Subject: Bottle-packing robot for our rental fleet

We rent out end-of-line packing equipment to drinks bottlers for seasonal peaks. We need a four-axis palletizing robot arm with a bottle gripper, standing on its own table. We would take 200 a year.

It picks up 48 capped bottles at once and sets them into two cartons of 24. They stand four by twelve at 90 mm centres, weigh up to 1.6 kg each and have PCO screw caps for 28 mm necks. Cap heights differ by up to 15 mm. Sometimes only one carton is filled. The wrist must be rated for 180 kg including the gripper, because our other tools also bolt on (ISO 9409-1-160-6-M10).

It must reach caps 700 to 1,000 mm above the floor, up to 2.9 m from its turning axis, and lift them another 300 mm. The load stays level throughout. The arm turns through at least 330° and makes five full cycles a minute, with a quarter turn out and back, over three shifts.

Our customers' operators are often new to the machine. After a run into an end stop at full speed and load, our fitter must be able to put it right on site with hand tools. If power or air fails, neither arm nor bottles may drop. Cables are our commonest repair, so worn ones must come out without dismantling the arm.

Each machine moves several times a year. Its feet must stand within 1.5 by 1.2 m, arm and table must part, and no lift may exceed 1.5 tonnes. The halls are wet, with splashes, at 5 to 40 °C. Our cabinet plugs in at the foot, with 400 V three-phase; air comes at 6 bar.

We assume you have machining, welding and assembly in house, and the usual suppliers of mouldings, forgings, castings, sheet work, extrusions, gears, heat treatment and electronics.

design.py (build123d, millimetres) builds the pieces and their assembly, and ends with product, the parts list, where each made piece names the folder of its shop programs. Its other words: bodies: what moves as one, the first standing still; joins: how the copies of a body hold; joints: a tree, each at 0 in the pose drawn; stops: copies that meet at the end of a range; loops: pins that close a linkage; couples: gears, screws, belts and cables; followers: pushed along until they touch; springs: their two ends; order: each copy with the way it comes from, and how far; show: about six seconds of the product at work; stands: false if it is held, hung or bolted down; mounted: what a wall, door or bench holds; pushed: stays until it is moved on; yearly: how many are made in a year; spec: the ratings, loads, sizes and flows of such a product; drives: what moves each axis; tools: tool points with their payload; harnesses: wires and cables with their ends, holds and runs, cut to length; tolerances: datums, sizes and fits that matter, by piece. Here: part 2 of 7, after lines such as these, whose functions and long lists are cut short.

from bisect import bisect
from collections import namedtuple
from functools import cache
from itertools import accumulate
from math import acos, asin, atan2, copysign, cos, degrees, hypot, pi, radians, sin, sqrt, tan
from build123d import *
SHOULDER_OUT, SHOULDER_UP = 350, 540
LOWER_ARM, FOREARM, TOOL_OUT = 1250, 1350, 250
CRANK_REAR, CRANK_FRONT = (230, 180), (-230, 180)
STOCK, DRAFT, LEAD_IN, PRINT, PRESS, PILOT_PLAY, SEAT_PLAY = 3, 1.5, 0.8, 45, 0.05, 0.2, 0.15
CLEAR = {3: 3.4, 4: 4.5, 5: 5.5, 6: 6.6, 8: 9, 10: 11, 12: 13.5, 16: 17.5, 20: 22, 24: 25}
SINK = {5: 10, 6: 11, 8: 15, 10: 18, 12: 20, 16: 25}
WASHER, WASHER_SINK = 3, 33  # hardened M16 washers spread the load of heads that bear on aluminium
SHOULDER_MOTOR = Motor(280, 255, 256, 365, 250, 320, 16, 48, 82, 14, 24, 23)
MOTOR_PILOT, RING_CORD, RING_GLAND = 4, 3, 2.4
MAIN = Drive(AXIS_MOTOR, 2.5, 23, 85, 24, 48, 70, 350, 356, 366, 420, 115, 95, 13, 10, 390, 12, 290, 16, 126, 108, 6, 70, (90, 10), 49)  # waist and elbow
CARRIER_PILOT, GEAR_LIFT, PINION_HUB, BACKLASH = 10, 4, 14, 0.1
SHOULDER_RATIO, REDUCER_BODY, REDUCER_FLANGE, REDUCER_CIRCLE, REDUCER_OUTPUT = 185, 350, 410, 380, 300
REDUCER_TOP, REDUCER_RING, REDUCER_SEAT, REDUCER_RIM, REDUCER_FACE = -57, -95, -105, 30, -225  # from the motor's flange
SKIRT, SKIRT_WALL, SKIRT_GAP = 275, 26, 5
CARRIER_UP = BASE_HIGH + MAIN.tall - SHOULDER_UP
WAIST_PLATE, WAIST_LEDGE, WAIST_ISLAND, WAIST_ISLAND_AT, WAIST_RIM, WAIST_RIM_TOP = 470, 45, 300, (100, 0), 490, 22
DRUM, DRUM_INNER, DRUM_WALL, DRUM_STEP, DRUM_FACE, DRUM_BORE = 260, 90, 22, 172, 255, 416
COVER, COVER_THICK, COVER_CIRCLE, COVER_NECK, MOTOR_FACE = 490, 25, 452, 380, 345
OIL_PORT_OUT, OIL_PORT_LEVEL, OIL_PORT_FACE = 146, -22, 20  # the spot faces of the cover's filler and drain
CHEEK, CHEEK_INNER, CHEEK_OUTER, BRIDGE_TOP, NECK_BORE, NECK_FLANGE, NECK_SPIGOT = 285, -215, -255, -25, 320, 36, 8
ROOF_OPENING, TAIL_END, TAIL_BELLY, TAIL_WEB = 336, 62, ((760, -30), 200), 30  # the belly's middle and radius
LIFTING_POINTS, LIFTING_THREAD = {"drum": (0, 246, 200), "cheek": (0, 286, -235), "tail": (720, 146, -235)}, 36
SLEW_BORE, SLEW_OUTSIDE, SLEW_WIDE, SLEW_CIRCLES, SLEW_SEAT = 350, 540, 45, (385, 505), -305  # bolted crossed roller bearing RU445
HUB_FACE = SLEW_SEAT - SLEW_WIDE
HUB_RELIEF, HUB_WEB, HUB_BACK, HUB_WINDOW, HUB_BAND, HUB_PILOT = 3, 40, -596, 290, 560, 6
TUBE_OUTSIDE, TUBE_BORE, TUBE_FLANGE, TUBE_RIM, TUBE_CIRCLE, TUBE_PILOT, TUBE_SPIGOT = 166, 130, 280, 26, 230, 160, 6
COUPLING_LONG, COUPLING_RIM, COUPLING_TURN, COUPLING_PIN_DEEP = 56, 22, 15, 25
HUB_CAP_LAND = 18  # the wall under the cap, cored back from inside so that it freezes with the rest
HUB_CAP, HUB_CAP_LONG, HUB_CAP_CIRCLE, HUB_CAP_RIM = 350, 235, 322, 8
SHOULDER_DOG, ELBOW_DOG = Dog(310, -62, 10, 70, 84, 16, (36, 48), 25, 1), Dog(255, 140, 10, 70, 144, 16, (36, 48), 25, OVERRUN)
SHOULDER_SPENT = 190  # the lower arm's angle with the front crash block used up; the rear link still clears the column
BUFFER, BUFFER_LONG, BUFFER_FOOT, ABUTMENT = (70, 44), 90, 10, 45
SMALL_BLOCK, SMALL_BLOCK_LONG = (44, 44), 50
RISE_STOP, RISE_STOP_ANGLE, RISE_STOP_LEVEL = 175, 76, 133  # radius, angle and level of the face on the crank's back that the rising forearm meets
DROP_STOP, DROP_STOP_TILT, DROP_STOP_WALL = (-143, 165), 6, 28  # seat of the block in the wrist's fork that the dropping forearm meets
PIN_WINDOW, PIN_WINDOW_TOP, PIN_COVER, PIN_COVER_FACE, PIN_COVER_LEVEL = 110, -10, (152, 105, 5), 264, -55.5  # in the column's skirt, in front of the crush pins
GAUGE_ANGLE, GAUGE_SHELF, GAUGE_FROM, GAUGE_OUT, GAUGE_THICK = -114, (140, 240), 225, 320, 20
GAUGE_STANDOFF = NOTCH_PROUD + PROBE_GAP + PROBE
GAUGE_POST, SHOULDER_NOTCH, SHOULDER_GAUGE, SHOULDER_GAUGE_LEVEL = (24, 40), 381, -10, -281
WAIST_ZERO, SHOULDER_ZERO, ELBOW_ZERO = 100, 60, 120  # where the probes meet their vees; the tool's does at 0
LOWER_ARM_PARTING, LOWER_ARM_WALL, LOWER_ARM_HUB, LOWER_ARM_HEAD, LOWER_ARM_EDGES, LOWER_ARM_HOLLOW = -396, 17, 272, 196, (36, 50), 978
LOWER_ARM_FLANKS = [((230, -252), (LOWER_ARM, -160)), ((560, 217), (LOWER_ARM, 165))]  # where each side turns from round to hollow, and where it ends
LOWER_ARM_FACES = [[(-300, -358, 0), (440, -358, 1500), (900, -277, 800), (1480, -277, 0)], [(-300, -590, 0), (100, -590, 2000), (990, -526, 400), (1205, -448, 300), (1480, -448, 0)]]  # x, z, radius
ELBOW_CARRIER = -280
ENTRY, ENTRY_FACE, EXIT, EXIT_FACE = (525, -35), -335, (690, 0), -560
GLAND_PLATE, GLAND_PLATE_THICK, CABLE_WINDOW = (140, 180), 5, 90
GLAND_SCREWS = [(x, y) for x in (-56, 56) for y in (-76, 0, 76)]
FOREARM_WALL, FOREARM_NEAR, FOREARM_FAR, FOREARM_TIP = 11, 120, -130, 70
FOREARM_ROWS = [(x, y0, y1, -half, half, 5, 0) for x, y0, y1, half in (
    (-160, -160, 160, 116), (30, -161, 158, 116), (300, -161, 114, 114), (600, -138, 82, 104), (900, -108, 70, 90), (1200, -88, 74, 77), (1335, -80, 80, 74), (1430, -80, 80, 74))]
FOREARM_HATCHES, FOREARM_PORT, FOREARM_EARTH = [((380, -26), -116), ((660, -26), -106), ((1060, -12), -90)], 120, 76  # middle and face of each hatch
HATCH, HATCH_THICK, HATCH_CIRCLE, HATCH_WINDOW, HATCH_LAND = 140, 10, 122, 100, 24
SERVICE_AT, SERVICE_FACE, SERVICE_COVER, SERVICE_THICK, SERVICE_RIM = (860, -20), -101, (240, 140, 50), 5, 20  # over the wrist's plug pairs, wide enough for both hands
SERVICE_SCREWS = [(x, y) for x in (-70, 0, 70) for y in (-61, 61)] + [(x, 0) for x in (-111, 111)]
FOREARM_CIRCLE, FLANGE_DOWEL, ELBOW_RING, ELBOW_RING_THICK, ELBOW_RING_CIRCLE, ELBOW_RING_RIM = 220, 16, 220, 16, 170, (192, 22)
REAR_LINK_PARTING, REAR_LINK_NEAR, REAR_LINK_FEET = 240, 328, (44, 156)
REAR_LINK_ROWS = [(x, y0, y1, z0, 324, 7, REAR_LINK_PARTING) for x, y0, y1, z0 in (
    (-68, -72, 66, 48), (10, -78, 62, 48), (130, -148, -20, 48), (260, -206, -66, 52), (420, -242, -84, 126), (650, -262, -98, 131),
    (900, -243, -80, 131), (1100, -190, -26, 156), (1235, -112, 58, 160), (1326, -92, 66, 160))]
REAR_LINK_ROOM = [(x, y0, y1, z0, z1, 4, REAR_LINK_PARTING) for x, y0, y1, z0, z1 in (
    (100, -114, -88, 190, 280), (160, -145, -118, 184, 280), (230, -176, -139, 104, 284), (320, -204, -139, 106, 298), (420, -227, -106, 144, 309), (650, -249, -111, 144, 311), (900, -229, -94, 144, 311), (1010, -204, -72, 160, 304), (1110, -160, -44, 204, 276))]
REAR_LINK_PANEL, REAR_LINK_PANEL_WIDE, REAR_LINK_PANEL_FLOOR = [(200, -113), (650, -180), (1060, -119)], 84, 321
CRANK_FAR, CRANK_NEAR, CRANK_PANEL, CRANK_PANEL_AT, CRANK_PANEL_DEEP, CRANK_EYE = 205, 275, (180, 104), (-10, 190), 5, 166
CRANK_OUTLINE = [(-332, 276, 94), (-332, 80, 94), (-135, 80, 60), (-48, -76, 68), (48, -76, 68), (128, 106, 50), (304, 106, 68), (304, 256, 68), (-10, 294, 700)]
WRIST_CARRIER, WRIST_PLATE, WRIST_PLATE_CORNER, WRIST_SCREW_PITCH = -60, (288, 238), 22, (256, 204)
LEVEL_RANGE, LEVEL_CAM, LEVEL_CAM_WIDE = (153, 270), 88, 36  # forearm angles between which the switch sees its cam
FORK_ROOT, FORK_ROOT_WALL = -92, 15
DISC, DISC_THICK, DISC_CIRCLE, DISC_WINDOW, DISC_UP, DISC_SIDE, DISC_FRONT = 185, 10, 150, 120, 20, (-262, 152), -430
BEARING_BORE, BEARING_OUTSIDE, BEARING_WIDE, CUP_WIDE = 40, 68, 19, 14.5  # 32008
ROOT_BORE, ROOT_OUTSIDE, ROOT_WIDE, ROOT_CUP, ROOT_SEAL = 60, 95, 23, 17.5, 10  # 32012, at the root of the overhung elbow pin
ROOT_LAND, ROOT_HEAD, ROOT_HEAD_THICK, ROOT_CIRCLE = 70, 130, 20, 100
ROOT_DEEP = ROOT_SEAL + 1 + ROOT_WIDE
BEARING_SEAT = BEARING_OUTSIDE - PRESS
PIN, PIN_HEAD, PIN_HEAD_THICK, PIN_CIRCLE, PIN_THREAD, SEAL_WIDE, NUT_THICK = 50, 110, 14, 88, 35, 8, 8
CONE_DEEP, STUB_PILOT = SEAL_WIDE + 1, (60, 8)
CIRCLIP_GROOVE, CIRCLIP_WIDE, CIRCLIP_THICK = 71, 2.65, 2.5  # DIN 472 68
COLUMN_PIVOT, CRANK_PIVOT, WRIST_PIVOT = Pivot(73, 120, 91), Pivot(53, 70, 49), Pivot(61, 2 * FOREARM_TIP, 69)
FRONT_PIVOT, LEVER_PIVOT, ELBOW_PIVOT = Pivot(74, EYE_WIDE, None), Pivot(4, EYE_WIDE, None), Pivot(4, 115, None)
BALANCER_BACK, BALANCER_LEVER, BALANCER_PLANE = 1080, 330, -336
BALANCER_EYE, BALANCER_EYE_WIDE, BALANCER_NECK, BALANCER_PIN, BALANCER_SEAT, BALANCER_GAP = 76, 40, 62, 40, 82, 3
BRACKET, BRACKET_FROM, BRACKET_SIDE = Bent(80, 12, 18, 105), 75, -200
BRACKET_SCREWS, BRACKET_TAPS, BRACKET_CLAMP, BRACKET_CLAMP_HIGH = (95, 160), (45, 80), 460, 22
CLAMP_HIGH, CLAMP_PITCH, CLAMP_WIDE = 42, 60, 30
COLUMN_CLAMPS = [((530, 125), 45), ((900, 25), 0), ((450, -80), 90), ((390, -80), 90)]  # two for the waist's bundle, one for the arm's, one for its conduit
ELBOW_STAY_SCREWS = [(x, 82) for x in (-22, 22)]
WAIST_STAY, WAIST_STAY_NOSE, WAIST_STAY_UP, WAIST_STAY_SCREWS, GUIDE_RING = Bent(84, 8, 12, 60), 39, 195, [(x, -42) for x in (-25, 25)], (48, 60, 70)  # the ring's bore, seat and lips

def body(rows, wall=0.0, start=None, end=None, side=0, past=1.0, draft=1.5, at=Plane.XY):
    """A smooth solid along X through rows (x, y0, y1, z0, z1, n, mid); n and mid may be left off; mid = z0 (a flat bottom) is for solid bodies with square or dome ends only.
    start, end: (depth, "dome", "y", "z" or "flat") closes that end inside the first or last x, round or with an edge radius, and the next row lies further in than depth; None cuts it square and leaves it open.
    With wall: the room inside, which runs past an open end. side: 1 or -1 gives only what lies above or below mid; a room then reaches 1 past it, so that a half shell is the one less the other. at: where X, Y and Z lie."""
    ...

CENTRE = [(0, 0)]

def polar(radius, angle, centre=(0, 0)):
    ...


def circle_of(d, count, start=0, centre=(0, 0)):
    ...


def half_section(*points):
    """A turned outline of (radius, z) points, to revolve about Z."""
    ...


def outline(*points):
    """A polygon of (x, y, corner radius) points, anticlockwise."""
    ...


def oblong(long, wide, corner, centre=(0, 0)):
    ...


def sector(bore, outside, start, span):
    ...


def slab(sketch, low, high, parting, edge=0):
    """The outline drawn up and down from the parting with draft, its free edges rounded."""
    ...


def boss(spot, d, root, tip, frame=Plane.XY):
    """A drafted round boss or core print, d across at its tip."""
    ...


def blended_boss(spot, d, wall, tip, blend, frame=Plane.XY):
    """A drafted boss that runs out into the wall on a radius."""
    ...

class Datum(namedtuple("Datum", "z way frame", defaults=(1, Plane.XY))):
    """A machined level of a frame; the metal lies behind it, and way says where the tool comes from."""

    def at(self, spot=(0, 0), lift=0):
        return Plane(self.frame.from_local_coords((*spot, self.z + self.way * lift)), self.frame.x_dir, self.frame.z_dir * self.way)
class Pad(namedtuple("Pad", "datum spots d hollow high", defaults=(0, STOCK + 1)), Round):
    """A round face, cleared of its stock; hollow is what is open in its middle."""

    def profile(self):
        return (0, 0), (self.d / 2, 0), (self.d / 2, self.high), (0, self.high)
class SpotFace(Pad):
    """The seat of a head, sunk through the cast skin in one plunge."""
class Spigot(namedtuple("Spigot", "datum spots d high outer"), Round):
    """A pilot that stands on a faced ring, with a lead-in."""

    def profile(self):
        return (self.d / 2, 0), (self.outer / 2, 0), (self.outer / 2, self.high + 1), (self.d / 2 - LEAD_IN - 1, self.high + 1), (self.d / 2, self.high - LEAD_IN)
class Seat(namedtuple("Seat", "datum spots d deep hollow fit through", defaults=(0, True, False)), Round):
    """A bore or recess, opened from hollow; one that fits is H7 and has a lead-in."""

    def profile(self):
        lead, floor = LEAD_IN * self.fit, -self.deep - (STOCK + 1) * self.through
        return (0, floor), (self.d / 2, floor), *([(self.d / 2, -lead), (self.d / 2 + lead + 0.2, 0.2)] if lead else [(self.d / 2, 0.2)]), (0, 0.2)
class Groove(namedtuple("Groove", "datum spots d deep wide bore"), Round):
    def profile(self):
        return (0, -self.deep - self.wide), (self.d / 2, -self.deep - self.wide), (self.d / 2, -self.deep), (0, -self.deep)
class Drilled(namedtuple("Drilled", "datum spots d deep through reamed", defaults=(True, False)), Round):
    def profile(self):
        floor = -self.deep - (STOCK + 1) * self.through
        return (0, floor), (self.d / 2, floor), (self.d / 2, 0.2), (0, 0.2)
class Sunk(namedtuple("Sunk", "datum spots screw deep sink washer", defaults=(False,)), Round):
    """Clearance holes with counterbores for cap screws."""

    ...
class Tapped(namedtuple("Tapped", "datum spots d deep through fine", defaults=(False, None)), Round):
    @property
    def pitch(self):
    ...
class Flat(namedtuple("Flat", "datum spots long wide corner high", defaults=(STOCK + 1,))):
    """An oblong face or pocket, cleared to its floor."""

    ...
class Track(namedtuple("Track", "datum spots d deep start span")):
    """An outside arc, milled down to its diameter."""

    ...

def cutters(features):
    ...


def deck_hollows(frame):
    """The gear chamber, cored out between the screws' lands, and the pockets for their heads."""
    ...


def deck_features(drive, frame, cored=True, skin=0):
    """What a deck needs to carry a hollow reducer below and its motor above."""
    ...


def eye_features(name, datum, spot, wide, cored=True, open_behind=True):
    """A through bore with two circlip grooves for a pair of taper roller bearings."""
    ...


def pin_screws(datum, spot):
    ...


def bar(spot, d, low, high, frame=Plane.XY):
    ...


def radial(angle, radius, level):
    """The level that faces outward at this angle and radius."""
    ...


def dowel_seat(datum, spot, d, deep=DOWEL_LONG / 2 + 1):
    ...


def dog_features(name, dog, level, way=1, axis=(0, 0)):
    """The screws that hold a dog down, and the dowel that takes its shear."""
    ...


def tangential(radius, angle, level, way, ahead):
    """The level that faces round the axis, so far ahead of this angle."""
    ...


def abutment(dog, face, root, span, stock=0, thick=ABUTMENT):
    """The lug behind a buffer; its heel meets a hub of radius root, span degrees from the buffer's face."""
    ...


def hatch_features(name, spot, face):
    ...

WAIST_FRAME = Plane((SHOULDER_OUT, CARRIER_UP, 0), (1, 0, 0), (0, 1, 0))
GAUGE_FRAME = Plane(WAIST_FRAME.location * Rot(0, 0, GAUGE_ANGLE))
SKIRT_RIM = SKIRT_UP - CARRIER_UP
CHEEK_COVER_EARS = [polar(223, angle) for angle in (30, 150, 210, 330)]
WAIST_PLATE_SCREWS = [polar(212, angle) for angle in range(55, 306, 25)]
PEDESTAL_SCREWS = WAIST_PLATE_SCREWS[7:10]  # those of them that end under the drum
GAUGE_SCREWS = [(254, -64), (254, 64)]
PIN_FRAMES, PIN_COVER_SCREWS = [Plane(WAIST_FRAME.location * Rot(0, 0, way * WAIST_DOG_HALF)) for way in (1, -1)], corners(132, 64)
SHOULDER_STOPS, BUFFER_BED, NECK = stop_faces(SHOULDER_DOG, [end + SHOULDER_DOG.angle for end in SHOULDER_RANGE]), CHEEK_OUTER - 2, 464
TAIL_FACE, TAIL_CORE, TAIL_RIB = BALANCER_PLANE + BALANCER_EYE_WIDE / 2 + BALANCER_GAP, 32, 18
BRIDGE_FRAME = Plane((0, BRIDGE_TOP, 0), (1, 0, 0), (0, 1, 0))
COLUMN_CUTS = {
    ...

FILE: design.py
    "shelf notch": Flat(Datum(SKIRT_RIM + GAUGE_THICK, -1, GAUGE_FRAME), [(GAUGE_FROM + 25, 0)], 100, GAUGE_SHELF[1] + 1, 12, GAUGE_THICK + 1),
    "shelf screws": Tapped(Datum(SKIRT_RIM + GAUGE_THICK, -1, GAUGE_FRAME), GAUGE_SCREWS, 8, 17),
    # the pins' windows and their covers' faces are milled from below, since the tail hangs over one of them
    **{f"pin cover face {k}": Flat(Datum(PIN_WINDOW_TOP + 9, -1, frame), [(PIN_COVER_FACE + 20, 0)], 40, 184, 12, PIN_WINDOW_TOP + 10 - SKIRT_RIM) for k, frame in enumerate(PIN_FRAMES, 1)},
    **{f"pin window {k}": Flat(Datum(PIN_WINDOW_TOP, -1, frame), [(PIN_COVER_FACE - 10, 0)], 60, PIN_WINDOW, 12, PIN_WINDOW_TOP + 1 - SKIRT_RIM) for k, frame in enumerate(PIN_FRAMES, 1)},
    **{f"pin cover screws {k}": Tapped(Datum(PIN_COVER_FACE, 1, Plane(frame.location * Plane.YZ.location)), [(x, PIN_COVER_LEVEL + y) for x, y in PIN_COVER_SCREWS], 6, 13) for k, frame in enumerate(PIN_FRAMES, 1)},
    "plate seat": Seat(Datum(WAIST_LEDGE - 8, -1, WAIST_FRAME), CENTRE, WAIST_PLATE, 8, 326, fit=False),
    "plate screws": Tapped(Datum(WAIST_LEDGE, -1, WAIST_FRAME), [spot for spot in WAIST_PLATE_SCREWS if spot not in PEDESTAL_SCREWS], 16, MAIN.deck + STOCK - WAIST_LEDGE, True),
    "pocket screw": Tapped(Datum(WAIST_LEDGE, -1, WAIST_FRAME), PEDESTAL_SCREWS[:1], 16, 34, True),
    "pedestal screws": Tapped(Datum(WAIST_LEDGE, -1, WAIST_FRAME), PEDESTAL_SCREWS[1:], 16, 32),
    "bracket screws": Tapped(Datum(MAIN.deck + STOCK, 1, WAIST_FRAME), [(x, BRACKET_SIDE) for x in BRACKET_SCREWS], 12, 36),
    "flange back": Groove(Datum(SLEW_SEAT, -1), CENTRE, SLEW_CIRCLES[0] + 22, NECK_FLANGE, 6, NECK_BORE),
    "bearing screws": Drilled(Datum(SLEW_SEAT, -1), circle_of(SLEW_CIRCLES[0], 24), CLEAR[12], NECK_FLANGE),
    "driver holes": Drilled(Datum(DRUM_INNER + DRUM_WALL), circle_of(SLEW_CIRCLES[0], 24), SINK[12], DRUM_WALL),  # in line with the bearing screws
    "clamp screws": Tapped(Datum(CHEEK_INNER), [polar(way * CLAMP_PITCH / 2, angle, spot) for spot, angle in COLUMN_CLAMPS for way in (1, -1)], 6, 14),
    "stay screws": Tapped(Datum(CHEEK_INNER), [(SHOULDER_OUT + x, WAIST_STAY_UP + y) for x, y in WAIST_STAY_SCREWS], 8, 19),
    "cheek cover screws": Tapped(Datum(CHEEK_INNER), CHEEK_COVER_EARS, 5, 13),
    "drain holes": Drilled(Datum(-260, -1, BRIDGE_FRAME), [(30, y) for y in (-60, 170)], 7, 48),
    "lashing points": Tapped(Datum(0, 1, BRIDGE_FRAME), [(-230, 0), (-230, 180)], 16, 30),
    **{f"{name} eye seat": Flat(Datum(y - BRIDGE_TOP, 1, BRIDGE_FRAME), [(x, -z)], 72, 46, 12, 2 * STOCK) for name, (x, y, z) in LIFTING_POINTS.items()},
    **{f"{name} lifting eye": Tapped(Datum(y - BRIDGE_TOP, 1, BRIDGE_FRAME), [(x, -z)], 20, LIFTING_THREAD, name == "drum") for name, (x, y, z) in LIFTING_POINTS.items()},
}


def skirt_cone(wall=0):
    roof = MAIN.deck + STOCK
    with BuildPart() as cone:
        revolve(WAIST_FRAME * half_section((0, roof), (SKIRT - wall, roof), (SKIRT - wall - 60, -CARRIER_UP), (0, -CARRIER_UP)), Axis(WAIST_FRAME.origin, WAIST_FRAME.z_dir))
    return cone.part


def drum_pedestal():
    """The skirt goes on up as a cone under the drum, and runs out into the roof on a wide radius."""
    roof = MAIN.deck + STOCK
    with BuildPart() as pedestal:
        add(skirt_cone())
        extrude(Pos(0, CARRIER_UP, DRUM_INNER + 22) * outline((100, 0, 0), (420, 0, 0), (420, roof - 1, 0), (310, roof - 1, 130), (240, -CARRIER_UP - 1, 0), (100, -CARRIER_UP - 1, 0)), amount=200, mode=Mode.INTERSECT)
    return pedestal.part


def pedestal_pocket():
    """Cores the pedestal out from inside."""
    floor = MAIN.deck + STOCK + 1
    with BuildPart() as pocket:
        add(skirt_cone(SKIRT_WALL))
        extrude(Pos(0, CARRIER_UP, DRUM_INNER) * outline((194, floor, 14), (298, floor, 18), (251, floor + 92, 12)), amount=200, mode=Mode.INTERSECT)
    return pocket.part


def front_lug():
    """What the front crash block stands on, cored out to two ribs where it meets the neck."""
    top, root = BUFFER_BED - BUFFER[1], CHEEK_OUTER + 11
    gusset, pocket = [outline(*[(x, BUFFER_LONG + y, radius) for x, y in points]) for points, radius in ((((214, -82), (229, -82), (260, 0), (196, 0)), 0), (((213, 18), (256, 22), (256, 62), (172, 74)), 10))]
    with BuildPart() as lug:
        add(slab(abutment(SHOULDER_DOG, SHOULDER_STOPS[1], NECK / 2, 62, STOCK, 80), top, root, root))
        with Locations(Rot(0, 0, SHOULDER_STOPS[1][0])):
            add(slab(gusset, top + 9, root, root))
            add(slab(pocket, top - 1, CHEEK_OUTER - 1, top - 1), mode=Mode.SUBTRACT)
    return lug.part


def tail_web():
    """The roof runs on along the tail and dies out in it, so that the balancer's pull meets no notch."""
    with BuildPart() as web:
        extrude(WAIST_FRAME.offset(MAIN.deck + STOCK - TAIL_WEB) * outline((120, 120, 0), (272, 30, 0), (262, -CHEEK_INNER - 20, 130), (450, -CHEEK_INNER + 2, 0), (450, -CHEEK_INNER + 20, 0), (120, -CHEEK_INNER + 20, 0)), amount=TAIL_WEB)
    return web.part


@cache
def column_casting():
    lug_back, neck, inner, ledge = DRUM_FACE - COLUMN_PIVOT.eye, SLEW_SEAT + NECK_FLANGE + STOCK, SKIRT - SKIRT_WALL, WAIST_LEDGE - STOCK
    with BuildPart() as column:
        add(slab(outline((-252, BRIDGE_TOP, 10), (-252, -175, 60), (-140, -262, 90), (150, -296, 20), (300, -296, 12), (300, -170, 30), (250, BRIDGE_TOP, 10)), CHEEK_OUTER + 3, DRUM_INNER + 50, 0))
        belly = outline((-214, 20, 0), (-214, -85, 30), (-226, -115, 30), (-226, -162, 40), (-129, -237, 70), (150, -268, 20), (400, -268, 0), (400, 20, 0))
        extrude(Pos(0, 0, CHEEK_INNER - 10) * belly, amount=DRUM_INNER - CHEEK_INNER + 28, mode=Mode.SUBTRACT)
        add([bar((0, 0), 2 * SKIRT, SKIRT_RIM - STOCK, MAIN.deck + STOCK, WAIST_FRAME), drum_pedestal(), tail_web()])
        add([bar(spot, d, 0, -CARRIER_UP + 10, WAIST_FRAME) for spot, d in (((0, 0), ROOF_OPENING), (WAIST_ISLAND_AT, WAIST_ISLAND + 12))] + [pedestal_pocket()], mode=Mode.SUBTRACT)
        revolve(Plane.XZ * outline((0, DRUM_INNER, 0), (DRUM + 1, DRUM_INNER, 14), (DRUM - 2, DRUM_STEP, 6), (DRUM - 11, DRUM_STEP + 4, 4), (DRUM - 13, DRUM_FACE + STOCK, 0), (0, DRUM_FACE + STOCK, 0)), Axis.Z)
        add(slab(outline((40, 226, 12), (235, 20, 12), (326, 256, 66)), lug_back + 30, lug_back + 66, lug_back + 48, 8))
        add(boss(CRANK_REAR, PIN_HEAD, lug_back, DRUM_FACE + STOCK))
        add(slab(cheek_outline(), CHEEK_OUTER, CHEEK_INNER, CHEEK_OUTER + 20, 16))
        add(slab(outline((620, -90, 40), (BALANCER_BACK + 42, -42, 38), (BALANCER_BACK + 42, 42, 38), (620, 90, 40)), CHEEK_OUTER - TAIL_RIB, CHEEK_OUTER + 1, CHEEK_OUTER + 1, 2))
        add([slab(abutment(SHOULDER_DOG, SHOULDER_STOPS[0], NECK / 2, 38, STOCK), BUFFER_BED - BUFFER[1], CHEEK_OUTER + 20, CHEEK_OUTER + 20), front_lug()])
        with Locations(Rot(0, 0, SHOULDER_STOPS[1][0])):  # the web that ties the front lug to the cheek's rim
            add(slab(outline((CHEEK - 20, -50, 8), (SHOULDER_DOG.radius + 36, BUFFER_LONG + 6, 8), (CHEEK - 70, BUFFER_LONG + 30, 8)), CHEEK_OUTER + 1, CHEEK_INNER - 10, CHEEK_OUTER + 19))
        with Locations(Rot(0, 0, SHOULDER_ZERO + SHOULDER_GAUGE)):  # the post of the gauge's vee
            add(slab(oblong(110, 60, 12, (SHOULDER_NOTCH - 48, 0)), CHEEK_OUTER + 1, CHEEK_INNER - 1, CHEEK_OUTER + 19, 4))
            add(slab(oblong(*GAUGE_POST, 6, (SHOULDER_NOTCH - 11, 0)), SHOULDER_GAUGE_LEVEL - 11, CHEEK_OUTER + 18, CHEEK_OUTER + 18))
        add([boss((0, 0), NECK, CHEEK_OUTER + 10, SLEW_SEAT + 14), boss((0, 0), 420, CHEEK_OUTER, SLEW_SEAT - NECK_SPIGOT - STOCK), boss((BALANCER_BACK, 0), 76, CHEEK_OUTER + 10, TAIL_FACE - STOCK)])
        revolve(half_section((0, SLEW_SEAT - 20), (NECK_BORE / 2, SLEW_SEAT - 20), (NECK_BORE / 2, neck), (206, neck), (210, CHEEK_INNER + 1), (150, CHEEK_INNER + 1), (150, DRUM_INNER + DRUM_WALL), (214, DRUM_INNER + DRUM_WALL), (226, DRUM_INNER + 34),
                             (226, DRUM_FACE - 58), (DRUM_BORE / 2 - STOCK, DRUM_FACE - 38), (DRUM_BORE / 2 - STOCK, DRUM_FACE + 20), (0, DRUM_FACE + 20)), Axis.Z, mode=Mode.SUBTRACT)
        add([slab(oblong(46, LIFTING_THREAD + STOCK, 8, (x, y + (STOCK - LIFTING_THREAD) / 2)), z - 22, z + 22, z - copysign(22, z)) for x, y, z in LIFTING_POINTS.values()])
        add([bar(CRANK_REAR, BEARING_OUTSIDE - 2 * STOCK, DRUM_INNER - 10, DRUM_FACE + 20), bar(CRANK_REAR, BEARING_OUTSIDE + 6, DRUM_INNER - 10, lug_back), bar((BALANCER_BACK, 0), TAIL_CORE, TAIL_FACE - 10, 0)], mode=Mode.SUBTRACT)
        revolve(WAIST_FRAME * half_section((0, SKIRT_RIM - 10), (inner, SKIRT_RIM - 10), (inner, ledge - 15), (inner - 10, ledge - 5), (WAIST_PLATE / 2 - STOCK, ledge - 5), (WAIST_PLATE / 2 - STOCK, ledge), (0, ledge)), Axis(WAIST_FRAME.origin, WAIST_FRAME.z_dir), mode=Mode.SUBTRACT)
    return column.part


def cheek_outline():
    """The round cheek, and the tail that carries the balancer."""
    rounds = [((0, 0), CHEEK), TAIL_BELLY, ((BALANCER_BACK, 0), TAIL_END)]
    leans = [degrees(atan2(y1 - y0, x1 - x0) - acos((r0 - r1) / hypot(x1 - x0, y1 - y0))) for ((x0, y0), r0), ((x1, y1), r1) in zip(rounds, rounds[1:] + rounds[:1])]
    with BuildSketch() as sketch:
        with BuildLine():
            arcs = [CenterArc(middle, radius, leans[k - 1], (leans[k] - leans[k - 1]) % 360) for k, (middle, radius) in enumerate(rounds)]
            for k, arc in enumerate(arcs):
                Line(arcs[k - 1] @ 1, arc @ 0)
        make_face()
    return sketch.sketch


def make_column():
    with BuildPart() as column:
        add(column_casting())
        add(cutters(COLUMN_CUTS), mode=Mode.SUBTRACT)
    return column.part


COVER_SEAT = DRUM_FACE - MOTOR_FACE
OIL_PORTS = {name: Datum(OIL_PORT_OUT, 1, Plane((0, 0, OIL_PORT_LEVEL), (1, 0, 0), (0, way, 0))) for name, way in (("filler", 1), ("drain", -1))}
COVER_CUTS = {
    "reducer face": Pad(Datum(REDUCER_SEAT, -1), CENTRE, DRUM_BORE + 14, REDUCER_BODY - 14),
    "drum spigot": Spigot(Datum(COVER_SEAT, -1), CENTRE, DRUM_BORE - PILOT_PLAY, COVER_SEAT - REDUCER_SEAT, COVER + 10),
    "reducer pilot": Seat(Datum(REDUCER_SEAT, -1), CENTRE, REDUCER_BODY + SEAT_PLAY, REDUCER_TOP - REDUCER_SEAT + 1, REDUCER_BODY - 12),
    "reducer screws": Tapped(Datum(REDUCER_SEAT, -1), circle_of(REDUCER_CIRCLE, 16), 12, 24),
    "motor face": Flat(Datum(0), CENTRE, 320, 320, 25),
    "motor pilot": Seat(Datum(0), CENTRE, SHOULDER_MOTOR.pilot + SEAT_PLAY, MOTOR_PILOT + RING_GLAND, 210),
    "motor screws": Tapped(Datum(0), circle_of(SHOULDER_MOTOR.circle, 4, 45), SHOULDER_MOTOR.screw, 32),
    "cover screws": Sunk(Datum(COVER_SEAT + COVER_THICK), circle_of(COVER_CIRCLE, 24), 12, COVER_THICK, 12),
    **{f"{name} face": SpotFace(port, CENTRE, OIL_PORT_FACE) for name, port in OIL_PORTS.items()},
    **{name: Tapped(port, CENTRE, 10, 36, True, 1) for name, port in OIL_PORTS.items()},
}


def shoulder_cover_casting():
    seat, foot, top = COVER_SEAT - STOCK, REDUCER_SEAT - STOCK, COVER_SEAT + COVER_THICK
    with BuildPart() as cover:
        revolve(Plane.XZ * outline((0, foot, 0), (DRUM_BORE / 2 + 2, foot, 0), (DRUM_BORE / 2 + STOCK, seat, 0), (COVER / 2, seat, 0), (COVER / 2 - 1, top, 4),
                                   (COVER_NECK / 2 + 4, top, 8), (COVER_NECK / 2 - 2, -34, 12), (0, -34, 0)), Axis.Z)
        add(slab(oblong(298, 298, 42), top - 4, STOCK, top - 4))
        revolve(half_section((0, foot), (REDUCER_BODY / 2 - STOCK, foot), (REDUCER_BODY / 2 - 5, REDUCER_TOP + 4), (114, REDUCER_TOP + 18), (112, STOCK), (0, STOCK)), Axis.Z, mode=Mode.SUBTRACT)
    return cover.part


def make_shoulder_cover():
    with BuildPart() as cover:
        add(shoulder_cover_casting())
        add(cutters(COVER_CUTS), mode=Mode.SUBTRACT)
    return cover.part


# ================================================================ lower arm, about the shoulder axis
ELBOW_FRAME = Plane((LOWER_ARM, 0, ELBOW_CARRIER), (-1, 0, 0), (0, 0, -1))
LUG_FACE = BALANCER_PLANE - BALANCER_EYE_WIDE / 2 - BALANCER_GAP
LUG_BACK = LUG_FACE + TAIL_FACE - CHEEK_INNER
LUG, ARM_DOG, HEAD_DOG = (0, -BALANCER_LEVER), polar(*SHOULDER_DOG[:2]), polar(*ELBOW_DOG[:2], (LOWER_ARM, 0))
HEAD_FACE, BAND_FACE = ELBOW_CARRIER + CARRIER_PILOT, HUB_FACE + HUB_PILOT
LOWER_ARM_CUTS = {
    "band face": Pad(Datum(BAND_FACE), CENTRE, HUB_BAND + 14, SLEW_OUTSIDE - 16),
    "bearing pilot": Seat(Datum(BAND_FACE), CENTRE, SLEW_OUTSIDE + SEAT_PLAY, HUB_PILOT, 430),
    "hub relief": Pad(Datum(HUB_FACE - HUB_RELIEF), CENTRE, 452, TUBE_PILOT - 10, HUB_RELIEF + STOCK + 1),
    "tube pilot": Seat(Datum(HUB_FACE - HUB_RELIEF), CENTRE, TUBE_PILOT, TUBE_SPIGOT + 2, TUBE_PILOT - 12),
    "bearing screws": Tapped(Datum(HUB_FACE), circle_of(SLEW_CIRCLES[1], 24), 12, 26),
    "lug face": Pad(Datum(LUG_FACE), [LUG], 84),
    "lug bore": Seat(Datum(LUG_FACE), [LUG], BALANCER_PIN, BALANCER_SEAT, TAIL_CORE),
    "dog pad": Pad(Datum(BAND_FACE), [ARM_DOG], 164),
    **dog_features("dog", SHOULDER_DOG, BAND_FACE),
    "gauge thread": Tapped(radial(SHOULDER_GAUGE, SHOULDER_NOTCH + GAUGE_STANDOFF, SHOULDER_GAUGE_LEVEL), CENTRE, 8, GAUGE_THICK, True),
    "entry pad": Flat(Datum(ENTRY_FACE), [ENTRY], GLAND_PLATE[0] + 24, GLAND_PLATE[1] + 24, 25, 8),
    "entry screws": Tapped(Datum(ENTRY_FACE), [(ENTRY[0] + x, ENTRY[1] + y) for x, y in GLAND_SCREWS], 6, 13),
    "head face": Pad(Datum(HEAD_FACE), [(LOWER_ARM, 0)], 390, MAIN.carrier - 10),
    "elbow dog pad": Pad(Datum(HEAD_FACE), [HEAD_DOG], 196),
    **dog_features("elbow dog", ELBOW_DOG, HEAD_FACE, axis=(LOWER_ARM, 0)),
    "lug back": Pad(Datum(LUG_BACK, -1), [LUG], 62),
    "cap face": Pad(Datum(HUB_BACK, -1), CENTRE, HUB_CAP + 14, HUB_WINDOW - 10),
    "cap screws": Tapped(Datum(HUB_BACK, -1), circle_of(HUB_CAP_CIRCLE, 6), 6, HUB_CAP_LAND, True),
    "exit pad": Flat(Datum(EXIT_FACE, -1), [EXIT], GLAND_PLATE[0] + 24, GLAND_PLATE[1] + 24, 25),
    "exit screws": Tapped(Datum(EXIT_FACE, -1), [(EXIT[0] + x, EXIT[1] + y) for x, y in GLAND_SCREWS], 6, 13),
    "deck face": Flat(Datum(MAIN.deck, 1, ELBOW_FRAME), [(65, 0)], 344, 204, 12),
    **deck_features(MAIN, ELBOW_FRAME, skin=STOCK),
    "stay screws": Tapped(Datum(MAIN.deck, 1, ELBOW_FRAME), ELBOW_STAY_SCREWS, 8, 19),
    "coupling screws": Sunk(Datum(HUB_FACE - HUB_RELIEF - HUB_WEB, -1), circle_of(TUBE_CIRCLE, 12, COUPLING_TURN), 16, HUB_WEB, WASHER, True),
    "coupling dowel": dowel_seat(Datum(HUB_FACE - HUB_RELIEF), (TUBE_CIRCLE / 2, 0), SINK[16], COUPLING_PIN_DEEP),
}


def lower_arm_body(wall=0):
    """The side view drawn from the parting with draft, cut to the two swept faces and rounded; with a wall, the room inside."""
    with BuildSketch() as side:
        with BuildLine():
            hub = CenterArc((0, 0), LOWER_ARM_HUB, 90, 180)
            for start, (turn, finish) in zip((hub @ 1, hub @ 0), LOWER_ARM_FLANKS):
                TangentArc(turn, finish, tangent=TangentArc(start, turn, tangent=(1, 0)) % 1)
            Line(*[finish for _, finish in LOWER_ARM_FLANKS])
        make_face()
        with Locations((LOWER_ARM, 0)):
            Circle(LOWER_ARM_HEAD)
        fillet(side.vertices().filter_by_position(Axis.X, LOWER_ARM - LOWER_ARM_HEAD, LOWER_ARM), 300)
        if wall:
            offset(amount=-wall)
    with BuildPart() as arm:
        for way, line, edge in zip((1, -1), LOWER_ARM_FACES, LOWER_ARM_EDGES):
            with BuildPart() as half:
                add(slab(side.sketch, LOWER_ARM_PARTING, LOWER_ARM_PARTING + way * 220, LOWER_ARM_PARTING))
                beyond = [(x, z - way * wall, radius) for x, z, radius in line] + [(x, LOWER_ARM_PARTING + way * 250, 0) for x in (line[-1][0], line[0][0])]
                extrude(Plane.XZ * outline(*beyond[::way]), amount=300, both=True, mode=Mode.SUBTRACT)
                fillet(half.edges().filter_by(lambda rim: all(abs(end.Z - LOWER_ARM_PARTING) > 1 for end in rim.vertices()) and abs((rim @ 0 - rim @ 1).X) > 0.01 or rim.geom_type == GeomType.CIRCLE and abs(rim.center().Z - LOWER_ARM_PARTING) > 1), edge - wall)
    return arm.part


@cache
def lower_arm_skin():
    mid = LOWER_ARM_PARTING
    with BuildPart() as skin:
        add(lower_arm_body())
        add([boss((0, 0), HUB_BAND, mid, BAND_FACE + STOCK), boss((0, 0), HUB_CAP + 4, mid - 60, HUB_BACK - STOCK), boss((LOWER_ARM, 0), 376, mid + 3, HEAD_FACE + STOCK),
             slab(oblong(GLAND_PLATE[0] + 10, GLAND_PLATE[1] + 10, 16, ENTRY), ENTRY_FACE - 30, ENTRY_FACE + STOCK, ENTRY_FACE - 30),
             slab(oblong(GLAND_PLATE[0] + 10, GLAND_PLATE[1] + 10, 16, EXIT), EXIT_FACE - STOCK, EXIT_FACE + 30, EXIT_FACE + 30)])
        add(slab(outline((-130, -200, 12), (-30, -402, 48), (222, -290, 40), (260, -190, 12)), mid - 10, LUG_FACE - 2, mid, 8))
        add([slab(oblong(80, 130, 39, (0, LUG[1] + 25)), LUG_BACK + 4, mid - 2, mid - 2, 6), boss(LUG, 50, LUG_BACK + 8, LUG_BACK - STOCK)])
        add(boss(LUG, 64, LUG_FACE - 12, LUG_FACE + STOCK))
        with Locations(Rot(0, 0, SHOULDER_DOG.angle)):
            add(slab(oblong(96, 112, 12, (SHOULDER_DOG.radius - 6, 0)), mid, BAND_FACE + STOCK, mid))
        with Locations(Pos(LOWER_ARM, 0) * Rot(0, 0, ELBOW_DOG.angle)):
            add(slab(oblong(130, 116, 12, (ELBOW_DOG.radius - 22, 0)), mid, HEAD_FACE + STOCK, mid))
        with Locations(Rot(0, 0, SHOULDER_GAUGE)):
            add(slab(oblong(*GAUGE_POST, 6, (SHOULDER_NOTCH + GAUGE_STANDOFF - GAUGE_THICK / 2, 0)), HUB_FACE - 15, HEAD_FACE, HUB_FACE - 15))
        add([boss((0, 0), SLEW_OUTSIDE - 2 * STOCK, BAND_FACE + 10, HUB_FACE + STOCK), boss((0, 0), 440, HUB_FACE + 10, HUB_FACE)], mode=Mode.SUBTRACT)
    return skin.part


def elbow_cores():
    """The motor's well with a bay under the dog, and the gear chamber."""
    deck, (room, *pockets) = ELBOW_CARRIER - MAIN.deck - STOCK, deck_hollows(ELBOW_FRAME)
    floor = LOWER_ARM_PARTING + LOWER_ARM_WALL
    bay = Pos(LOWER_ARM, 0) * Rot(0, 0, ELBOW_DOG.angle) * slab(oblong(84, 76, 25, (ELBOW_DOG.radius - 17, 0)), floor, HEAD_FACE - 46, floor)
    return [boss((LOWER_ARM, 0), 326, deck, deck - 200) + [slab(oblong(250, 284, 36, (LOWER_ARM - 125, 0)), deck - 210, deck, deck), bay, *pockets],
            boss((LOWER_ARM, 0), MAIN.carrier - 9, ELBOW_CARRIER + STOCK, HEAD_FACE + PRINT) + room]


@cache
def lower_arm_core():
    web, land = HUB_FACE - HUB_RELIEF - HUB_WEB, HUB_BACK + HUB_CAP_LAND
    with BuildPart() as core:
        add(lower_arm_body(LOWER_ARM_WALL))
        split(bisect_by=Plane.YZ.offset(LOWER_ARM_HOLLOW), keep=Keep.BOTTOM)
        add([bar((0, 0), SLEW_OUTSIDE + 20, web, HUB_FACE)], mode=Mode.SUBTRACT)
        extrude(Pos(0, 0, ENTRY_FACE - 28) * oblong(GLAND_PLATE[0] + 4, GLAND_PLATE[1] + 4, 16, ENTRY), amount=40, mode=Mode.SUBTRACT)
        with BuildSketch(Plane.XY.offset(ELBOW_CARRIER - 39)):
            add(oblong(200, 284, 30, (LOWER_ARM - 220, 0)))
            for spot, radius in (((LOWER_ARM, 0), 192), (HEAD_DOG, 70)):
                with Locations(spot):
                    Circle(radius, mode=Mode.SUBTRACT)
        extrude(amount=22)
        revolve(half_section((0, land), (HUB_CAP / 2 - 8, land), (HUB_CAP / 2 + 16, land + 12), (0, land + 12)), Axis.Z)
        add([boss((0, 0), HUB_WINDOW - 4, HUB_BACK + 70, HUB_BACK - PRINT), boss((0, 0), TUBE_PILOT - 12, web - 20, HUB_FACE + PRINT),
             boss(ENTRY, CABLE_WINDOW - 4, ENTRY_FACE - 60, ENTRY_FACE + PRINT), boss(EXIT, CABLE_WINDOW - 4, EXIT_FACE + 60, EXIT_FACE - PRINT)])
    return core.part


def lug_core():
    return eye_core(LUG, LUG_BACK, LUG_FACE, TAIL_CORE + 2 * STOCK)


def make_lower_arm():
    with BuildPart() as arm:
        add(lower_arm_skin())
        add([lower_arm_core(), lug_core(), *elbow_cores()], mode=Mode.SUBTRACT)
        add(cutters(LOWER_ARM_CUTS), mode=Mode.SUBTRACT)
    return arm.part


HUB_CAP_CUTS = {
    "rim face": Pad(Datum(0, -1), CENTRE, HUB_CAP + 10, 250),
    "screw holes": Drilled(Datum(0, -1), circle_of(HUB_CAP_CIRCLE, 6), CLEAR[6], HUB_CAP_RIM),
}


def hub_cap_casting():
    with BuildPart() as cap:
        revolve(Plane.XZ * outline((134, -STOCK, 0), (HUB_CAP / 2, -STOCK, 0), (HUB_CAP / 2 - 0.4, HUB_CAP_RIM, 2), (140, HUB_CAP_RIM, 6), (122, HUB_CAP_LONG, 46), (0, HUB_CAP_LONG, 0),
                                   (0, HUB_CAP_LONG - 7, 0), (115.5, HUB_CAP_LONG - 7, 39)), Axis.Z)
    return cap.part


def make_hub_cap():
    with BuildPart() as cap:
        add(hub_cap_casting())
        add(cutters(HUB_CAP_CUTS), mode=Mode.SUBTRACT)
    return cap.part


# ================================================================ forearm, about the elbow axis
FOREARM_DOWEL = polar(FOREARM_CIRCLE / 2, 15)
RISE_BLOCK_ANGLE, RISE_BLOCK_BED = RISE_STOP_ANGLE - LEVEL_RANGE[0], RISE_STOP_LEVEL - SMALL_BLOCK[1] / 2


def service_size(more):
    long, wide, corner = SERVICE_COVER
    return long + 2 * more, wide + 2 * more, corner + more

FOREARM_CUTS = {
    "ring face": Pad(Datum(FOREARM_NEAR), CENTRE, ELBOW_RING + 16, FOREARM_PORT - 14),
    "ring pilot": Seat(Datum(FOREARM_NEAR), CENTRE, FOREARM_PORT + SEAT_PLAY, 8, FOREARM_PORT - 12),
    "ring screws": Tapped(Datum(FOREARM_NEAR), circle_of(ELBOW_RING_CIRCLE, 12), 8, 17),
    "near tip face": Pad(Datum(FOREARM_TIP), [(FOREARM, 0)], 96, 50, 7),
    **eye_features("tip", Datum(FOREARM_TIP), (FOREARM, 0), WRIST_PIVOT.eye),
    "level cam": Track(Datum(LEVEL_CAM_WIDE / 2 + 1), [(FOREARM, 0)], 2 * LEVEL_CAM, LEVEL_CAM_WIDE + 2, 180 - LEVEL_RANGE[1], LEVEL_RANGE[1] - LEVEL_RANGE[0]),
    "block bed": Flat(Datum(RISE_BLOCK_BED, 1, Plane((0, 0), polar(1, RISE_BLOCK_ANGLE))), [(RISE_STOP - 8, SMALL_BLOCK_LONG - 15)], 110, 30, 12, SMALL_BLOCK[1] + 1),
    "block screw": Tapped(tangential(RISE_STOP, RISE_BLOCK_ANGLE, RISE_STOP_LEVEL, -1, -SMALL_BLOCK_LONG), CENTRE, 12, 28),
    "flange face": Pad(Datum(FOREARM_FAR, -1), CENTRE, 280, FOREARM_PORT - 14),
    "flange pilot": Seat(Datum(FOREARM_FAR, -1), CENTRE, FOREARM_PORT, 8, FOREARM_PORT - 12),
    "flange screws": Tapped(Datum(FOREARM_FAR, -1), circle_of(FOREARM_CIRCLE, 12), 16, 30),
    "far tip face": Pad(Datum(-FOREARM_TIP, -1), [(FOREARM, 0)], 96, 50, 7),
    "flange dowel": dowel_seat(Datum(FOREARM_FAR, -1), FOREARM_DOWEL, FLANGE_DOWEL),
    **{name: cut for k, hatch in enumerate(FOREARM_HATCHES, 1) for name, cut in hatch_features(f"hatch {k}", *hatch).items()},
    "service face": Flat(Datum(SERVICE_FACE, -1), [SERVICE_AT], *service_size(4)),
    "service screws": Tapped(Datum(SERVICE_FACE, -1), [(SERVICE_AT[0] + x, SERVICE_AT[1] + y) for x, y in SERVICE_SCREWS], 6, 13),
    "earth stud": Tapped(Datum(FOREARM_EARTH, -1), [FOREARM_HATCHES[0][0]], 6, 20),
}
FOREARM_ENDS = dict(start=(160, "z"), end=(80, "z"))


def level_cam():
    """A rib round the forearm's tip, which the switch in the wrist looks at."""
    track = FOREARM_CUTS["level cam"]
    return Pos(FOREARM, 0) * sector(track.d - 28, track.d + 2 * STOCK, track.start, track.span)


def rise_post():
    """It carries the block that meets the crank before the upper link's dead centre."""
    face, tip = SMALL_BLOCK_LONG - 2 * STOCK - 1, RISE_STOP + SMALL_BLOCK[0] / 2 + 9
    return Rot(0, 0, RISE_BLOCK_ANGLE) * outline((tip - 76, face, 8), (tip, face, 8), (tip, face + 40, 20), (tip - 40, face + 84, 20), (tip - 76, face + 84, 16))


@cache
def forearm_skin():
    with BuildPart() as skin:
        add(body(FOREARM_ROWS, **FOREARM_ENDS))
        add([boss((0, 0), ELBOW_RING + 4, 60, FOREARM_NEAR + STOCK), boss((0, 0), 264, -50, FOREARM_FAR - STOCK)])
        add([boss(spot, HATCH, face + 40, face - STOCK) for spot, face in FOREARM_HATCHES])
        add(slab(oblong(*service_size(1), SERVICE_AT), SERVICE_FACE - STOCK, SERVICE_FACE + 50, SERVICE_FACE + 50))
        add(slab(level_cam(), -LEVEL_CAM_WIDE / 2, LEVEL_CAM_WIDE / 2, 0))
        add(slab(rise_post(), 0, RISE_BLOCK_BED + SMALL_BLOCK[1], 0))
    return skin.part


@cache
def forearm_core():
    """Carried and vented by six prints: two at the elbow and one in each window."""
    with BuildPart() as core:
        add(body(FOREARM_ROWS, FOREARM_WALL, **FOREARM_ENDS))
        add([bar((0, 0), 210, FOREARM_NEAR - 28, FOREARM_NEAR), bar((0, 0), 256, FOREARM_FAR, FOREARM_FAR + 44), bar((FOREARM, 0), 104, -FOREARM_TIP, FOREARM_TIP)], mode=Mode.SUBTRACT)
        add(slab(outline((1060, -100, 0), (1300, -100, 0), (1300, -76, 0), (1230, -62, 40), (1130, -68, 40), (1060, -88, 0)), -FOREARM_NEAR, FOREARM_NEAR, 0), mode=Mode.SUBTRACT)  # thickens the wall that meets the wrist's block
        add([boss((0, 0), FOREARM_PORT - 11, way * 60, way * (PRINT - FOREARM_FAR)) for way in (1, -1)])
        add([bar(spot, HATCH, face, face + HATCH_LAND) for spot, face in FOREARM_HATCHES] + [boss(FOREARM_HATCHES[0][0], 24, FOREARM_NEAR, FOREARM_EARTH)], mode=Mode.SUBTRACT)
        extrude(Pos(0, 0, SERVICE_FACE) * oblong(*SERVICE_COVER, SERVICE_AT), amount=HATCH_LAND + 4, mode=Mode.SUBTRACT)
        add([boss(spot, HATCH_WINDOW - 2, face + HATCH_LAND + 10, face - PRINT) for spot, face in FOREARM_HATCHES])
        add(slab(oblong(*service_size(1 - SERVICE_RIM), SERVICE_AT), SERVICE_FACE - PRINT, SERVICE_FACE + 40, SERVICE_FACE + 40))
    return core.part


def eye_core(spot, low, high, bore=BEARING_OUTSIDE):
    """The core for a bearing bore, with a tapered print at each end."""
    radius = bore / 2 - STOCK
    with BuildPart() as core:
        revolve(half_section((0, low - PRINT), (radius - 2, low - PRINT), (radius, low - STOCK), (radius, high + STOCK), (radius - 2, high + PRINT), (0, high + PRINT)), Axis.Z)
    return Pos(*spot) * core.part


def make_forearm():
    with BuildPart() as arm:
        add(forearm_skin())
        add(forearm_core(), mode=Mode.SUBTRACT)
        add(cutters(FOREARM_CUTS), mode=Mode.SUBTRACT)
    return arm.part


# ================================================================ rear link, about its lower pin
LINK_ENDS = [(0, 0), (LOWER_ARM, 0)]
LOWER_FORK, UPPER_FORK = (DRUM_INNER - 6, DRUM_FACE + COVER_THICK + 7), (CRANK_FAR - 4, CRANK_NEAR + 4)
REAR_LINK_CUTS = {
    "pin faces": Pad(Datum(REAR_LINK_NEAR), LINK_ENDS, PIN_HEAD + 16),
    "lower pin bore": Seat(Datum(REAR_LINK_NEAR), LINK_ENDS[:1], PIN, REAR_LINK_NEAR - LOWER_FORK[1], PIN - 8, through=True),
    "upper pin bore": Seat(Datum(REAR_LINK_NEAR), LINK_ENDS[1:], PIN, REAR_LINK_NEAR - UPPER_FORK[1], PIN - 8, through=True),
    "lower pin screws": pin_screws(Datum(REAR_LINK_NEAR), LINK_ENDS[0]),
    "upper pin screws": pin_screws(Datum(REAR_LINK_NEAR), LINK_ENDS[1]),
    "lower sleeve face": Pad(Datum(REAR_LINK_FEET[0], -1), LINK_ENDS[:1], 92),
    "upper sleeve face": Pad(Datum(REAR_LINK_FEET[1], -1), LINK_ENDS[1:], 92),
    "lower sleeve bore": Seat(Datum(REAR_LINK_FEET[0], -1), LINK_ENDS[:1], PIN, LOWER_FORK[0] - REAR_LINK_FEET[0], PIN - 8, through=True),
    "upper sleeve bore": Seat(Datum(REAR_LINK_FEET[1], -1), LINK_ENDS[1:], PIN, UPPER_FORK[0] - REAR_LINK_FEET[1], PIN - 8, through=True),
}


@cache
def rear_link_skin():
    with BuildSketch() as panel:
        SlotArc(Edge.make_three_point_arc(*REAR_LINK_PANEL), REAR_LINK_PANEL_WIDE)
    with BuildPart() as skin:
        add(body(REAR_LINK_ROWS, start=(68, "z"), end=(78, "z")))
        add(slab(panel.sketch, REAR_LINK_PANEL_FLOOR, REAR_LINK_NEAR, REAR_LINK_NEAR), mode=Mode.SUBTRACT)
        add([boss(spot, PIN_HEAD + 2, REAR_LINK_PARTING + 20, REAR_LINK_NEAR + STOCK) for spot in LINK_ENDS] + [boss(spot, 80, foot + 50, foot - STOCK) for spot, foot in zip(LINK_ENDS, REAR_LINK_FEET)])
    return skin.part


def drum_room():
    """What the column's drum takes of the link at the very end of the forward stop."""
    (low, high), middle = LOWER_FORK, polar(-hypot(*CRANK_REAR), degrees(atan2(*CRANK_REAR[::-1])) - SHOULDER_SPENT)
    with BuildPart() as room:
        revolve(Plane.XZ * outline((0, low, 0), (DRUM + 5, low, 12), (DRUM + 2, DRUM_STEP + 4, 20), (DRUM - 6, DRUM_STEP + 20, 20), (DRUM - 9, high, 8), (0, high, 0)), Axis.Z)
        add(bar(polar(DRUM + 6 - 70, -75), 140, REAR_LINK_FEET[0], low + 11))  # lets the far prong run out before it gets thin
    return Pos(*middle) * room.part


@cache
def rear_link_core():
    with BuildPart() as core:
        add(slab(oblong(248, 310, 10, (4, -35)), *LOWER_FORK, REAR_LINK_PARTING))
        add(drum_room())
        add(slab(oblong(330, 400, 40, (LOWER_ARM - 25, -60)), *UPPER_FORK, REAR_LINK_PARTING, 30))
        add([body(REAR_LINK_ROOM), *[eye_core(spot, foot, REAR_LINK_NEAR, PIN) for spot, foot in zip(LINK_ENDS, REAR_LINK_FEET)]])
    return core.part


def make_rear_link():
    with BuildPart() as link:
        add(rear_link_skin())
        add(rear_link_core(), mode=Mode.SUBTRACT)
        add(cutters(REAR_LINK_CUTS), mode=Mode.SUBTRACT)
    return link.part


# ================================================================ crank, about the elbow axis
CRANK_HUB = CRANK_NEAR - ELBOW_PIVOT.eye
CRANK_CUTS = {
    "hub end": Pad(Datum(CRANK_HUB, -1), CENTRE, 150, 50),
    "root bearing seat": Seat(Datum(CRANK_HUB, -1), CENTRE, ROOT_OUTSIDE - PRESS, ROOT_DEEP, BEARING_OUTSIDE - 8),
    "cage room": Seat(Datum(CRANK_HUB + ROOT_DEEP, -1), CENTRE, ROOT_OUTSIDE - 10, 4, BEARING_OUTSIDE - 8, False),
    "far faces": Pad(Datum(CRANK_FAR, -1), [CRANK_FRONT, CRANK_REAR], PIN_HEAD + 10),
    "near faces": Pad(Datum(CRANK_NEAR), [CRANK_FRONT, (0, 0), CRANK_REAR], PIN_HEAD + 14),
    "hub bearing bore": Seat(Datum(CRANK_NEAR), CENTRE, BEARING_SEAT, ELBOW_PIVOT.eye - ROOT_DEEP, BEARING_OUTSIDE - 8, through=True),
    "hub circlip": Groove(Datum(CRANK_NEAR), CENTRE, CIRCLIP_GROOVE, CONE_DEEP + BEARING_WIDE, CIRCLIP_WIDE, BEARING_OUTSIDE),
    **eye_features("rear", Datum(CRANK_NEAR), CRANK_REAR, CRANK_PIVOT.eye),
    "pin bore": Seat(Datum(CRANK_NEAR), [CRANK_FRONT], PIN, CRANK_NEAR - CRANK_FAR, PIN - 8, through=True),
    "pin screws": pin_screws(Datum(CRANK_NEAR), CRANK_FRONT),
    "cap screws": pin_screws(Datum(CRANK_NEAR), (0, 0)),
}
CRANK_FACE, CRANK_PARTING, CRANK_RIB = CRANK_NEAR - 7, CRANK_NEAR - 23, 26


def crank_skin():
    with BuildSketch() as pocket:
        add(outline(*CRANK_OUTLINE))
        offset(amount=-CRANK_RIB)
        add(oblong(600, 600, 20, (CRANK_REAR[0] - 320, 0)), mode=Mode.INTERSECT)
        fillet(pocket.vertices().group_by(Axis.X)[-1], 10)
    with BuildPart() as skin:
        add(slab(outline(*CRANK_OUTLINE), CRANK_FAR + 3, CRANK_FACE, CRANK_PARTING, 12))
        add([slab(pocket.sketch, CRANK_FAR, CRANK_FACE - 24, CRANK_FAR, 6), slab(oblong(*CRANK_PANEL, 12, CRANK_PANEL_AT), CRANK_FACE - CRANK_PANEL_DEEP, CRANK_NEAR, CRANK_NEAR, 2)], mode=Mode.SUBTRACT)
        add(blended_boss(CRANK_FRONT, CRANK_EYE, CRANK_FACE, CRANK_NEAR - 1, 3))
        add([boss(spot, PIN_HEAD + 2, CRANK_NEAR - 20, CRANK_NEAR + STOCK) for spot in (CRANK_FRONT, (0, 0), CRANK_REAR)])
        add([boss(spot, PIN_HEAD - 2, CRANK_PARTING - 1, CRANK_FAR - STOCK) for spot in (CRANK_FRONT, CRANK_REAR)] + [boss((0, 0), ROOT_HEAD + 2, CRANK_PARTING - 1, CRANK_HUB - STOCK)])
        with Locations(Rot(0, 0, RISE_STOP_ANGLE)):  # the lug that the forearm's block meets and its web to the hub
            add([slab(oblong(long, wide, 8, (out, y)), low, CRANK_PARTING, CRANK_PARTING) for long, wide, out, y, low in ((50, 62, RISE_STOP, -28, RISE_BLOCK_BED), (120, 46, 100, -22, CRANK_HUB + 2))])
        add(slab(oblong(116, 36, 8, (130, CRANK_REAR[1] - 16)), CRANK_FAR + 4, CRANK_PARTING, CRANK_PARTING))  # the rib from the lug to the rear eye
        add(slab(outline((-30, 52, 0), (62, 0, 0), (122, 130, 0), (192, 124, 0), (192, 254, 0), (-30, 274, 0)), CRANK_FACE - 40, CRANK_PARTING, CRANK_PARTING))  # a thicker floor under them
    return skin.part


def make_crank():
    with BuildPart() as crank:
        add(crank_skin())
        add(cutters(CRANK_CUTS), mode=Mode.SUBTRACT)
    return crank.part


# ================================================================ wrist housing, about the wrist pin
TOOL_FRAME = Plane((-TOOL_OUT, WRIST_CARRIER, 0), (-1, 0, 0), (0, 1, 0))
FRONT_FRAME = Plane((DISC_FRONT, DISC_UP, 0), (0, 1, 0), (-1, 0, 0))
SIDE_DISC, WRIST_CHEEK_FACE, WRIST_GAUGE = (DISC_SIDE[0], DISC_UP), FOREARM_TIP + WRIST_PIVOT.reach, (-TOOL_OUT, -80)
RIB_PLUG = Datum(-4, 1, FRONT_FRAME), [(212, -46)]
DROP_SEAT, SWITCH_WALL = Datum(0, 1, Plane(DROP_STOP, (0, 0, 1), polar(1, DROP_STOP_TILT))), Datum(FORK_ROOT, 1, Plane.YZ)
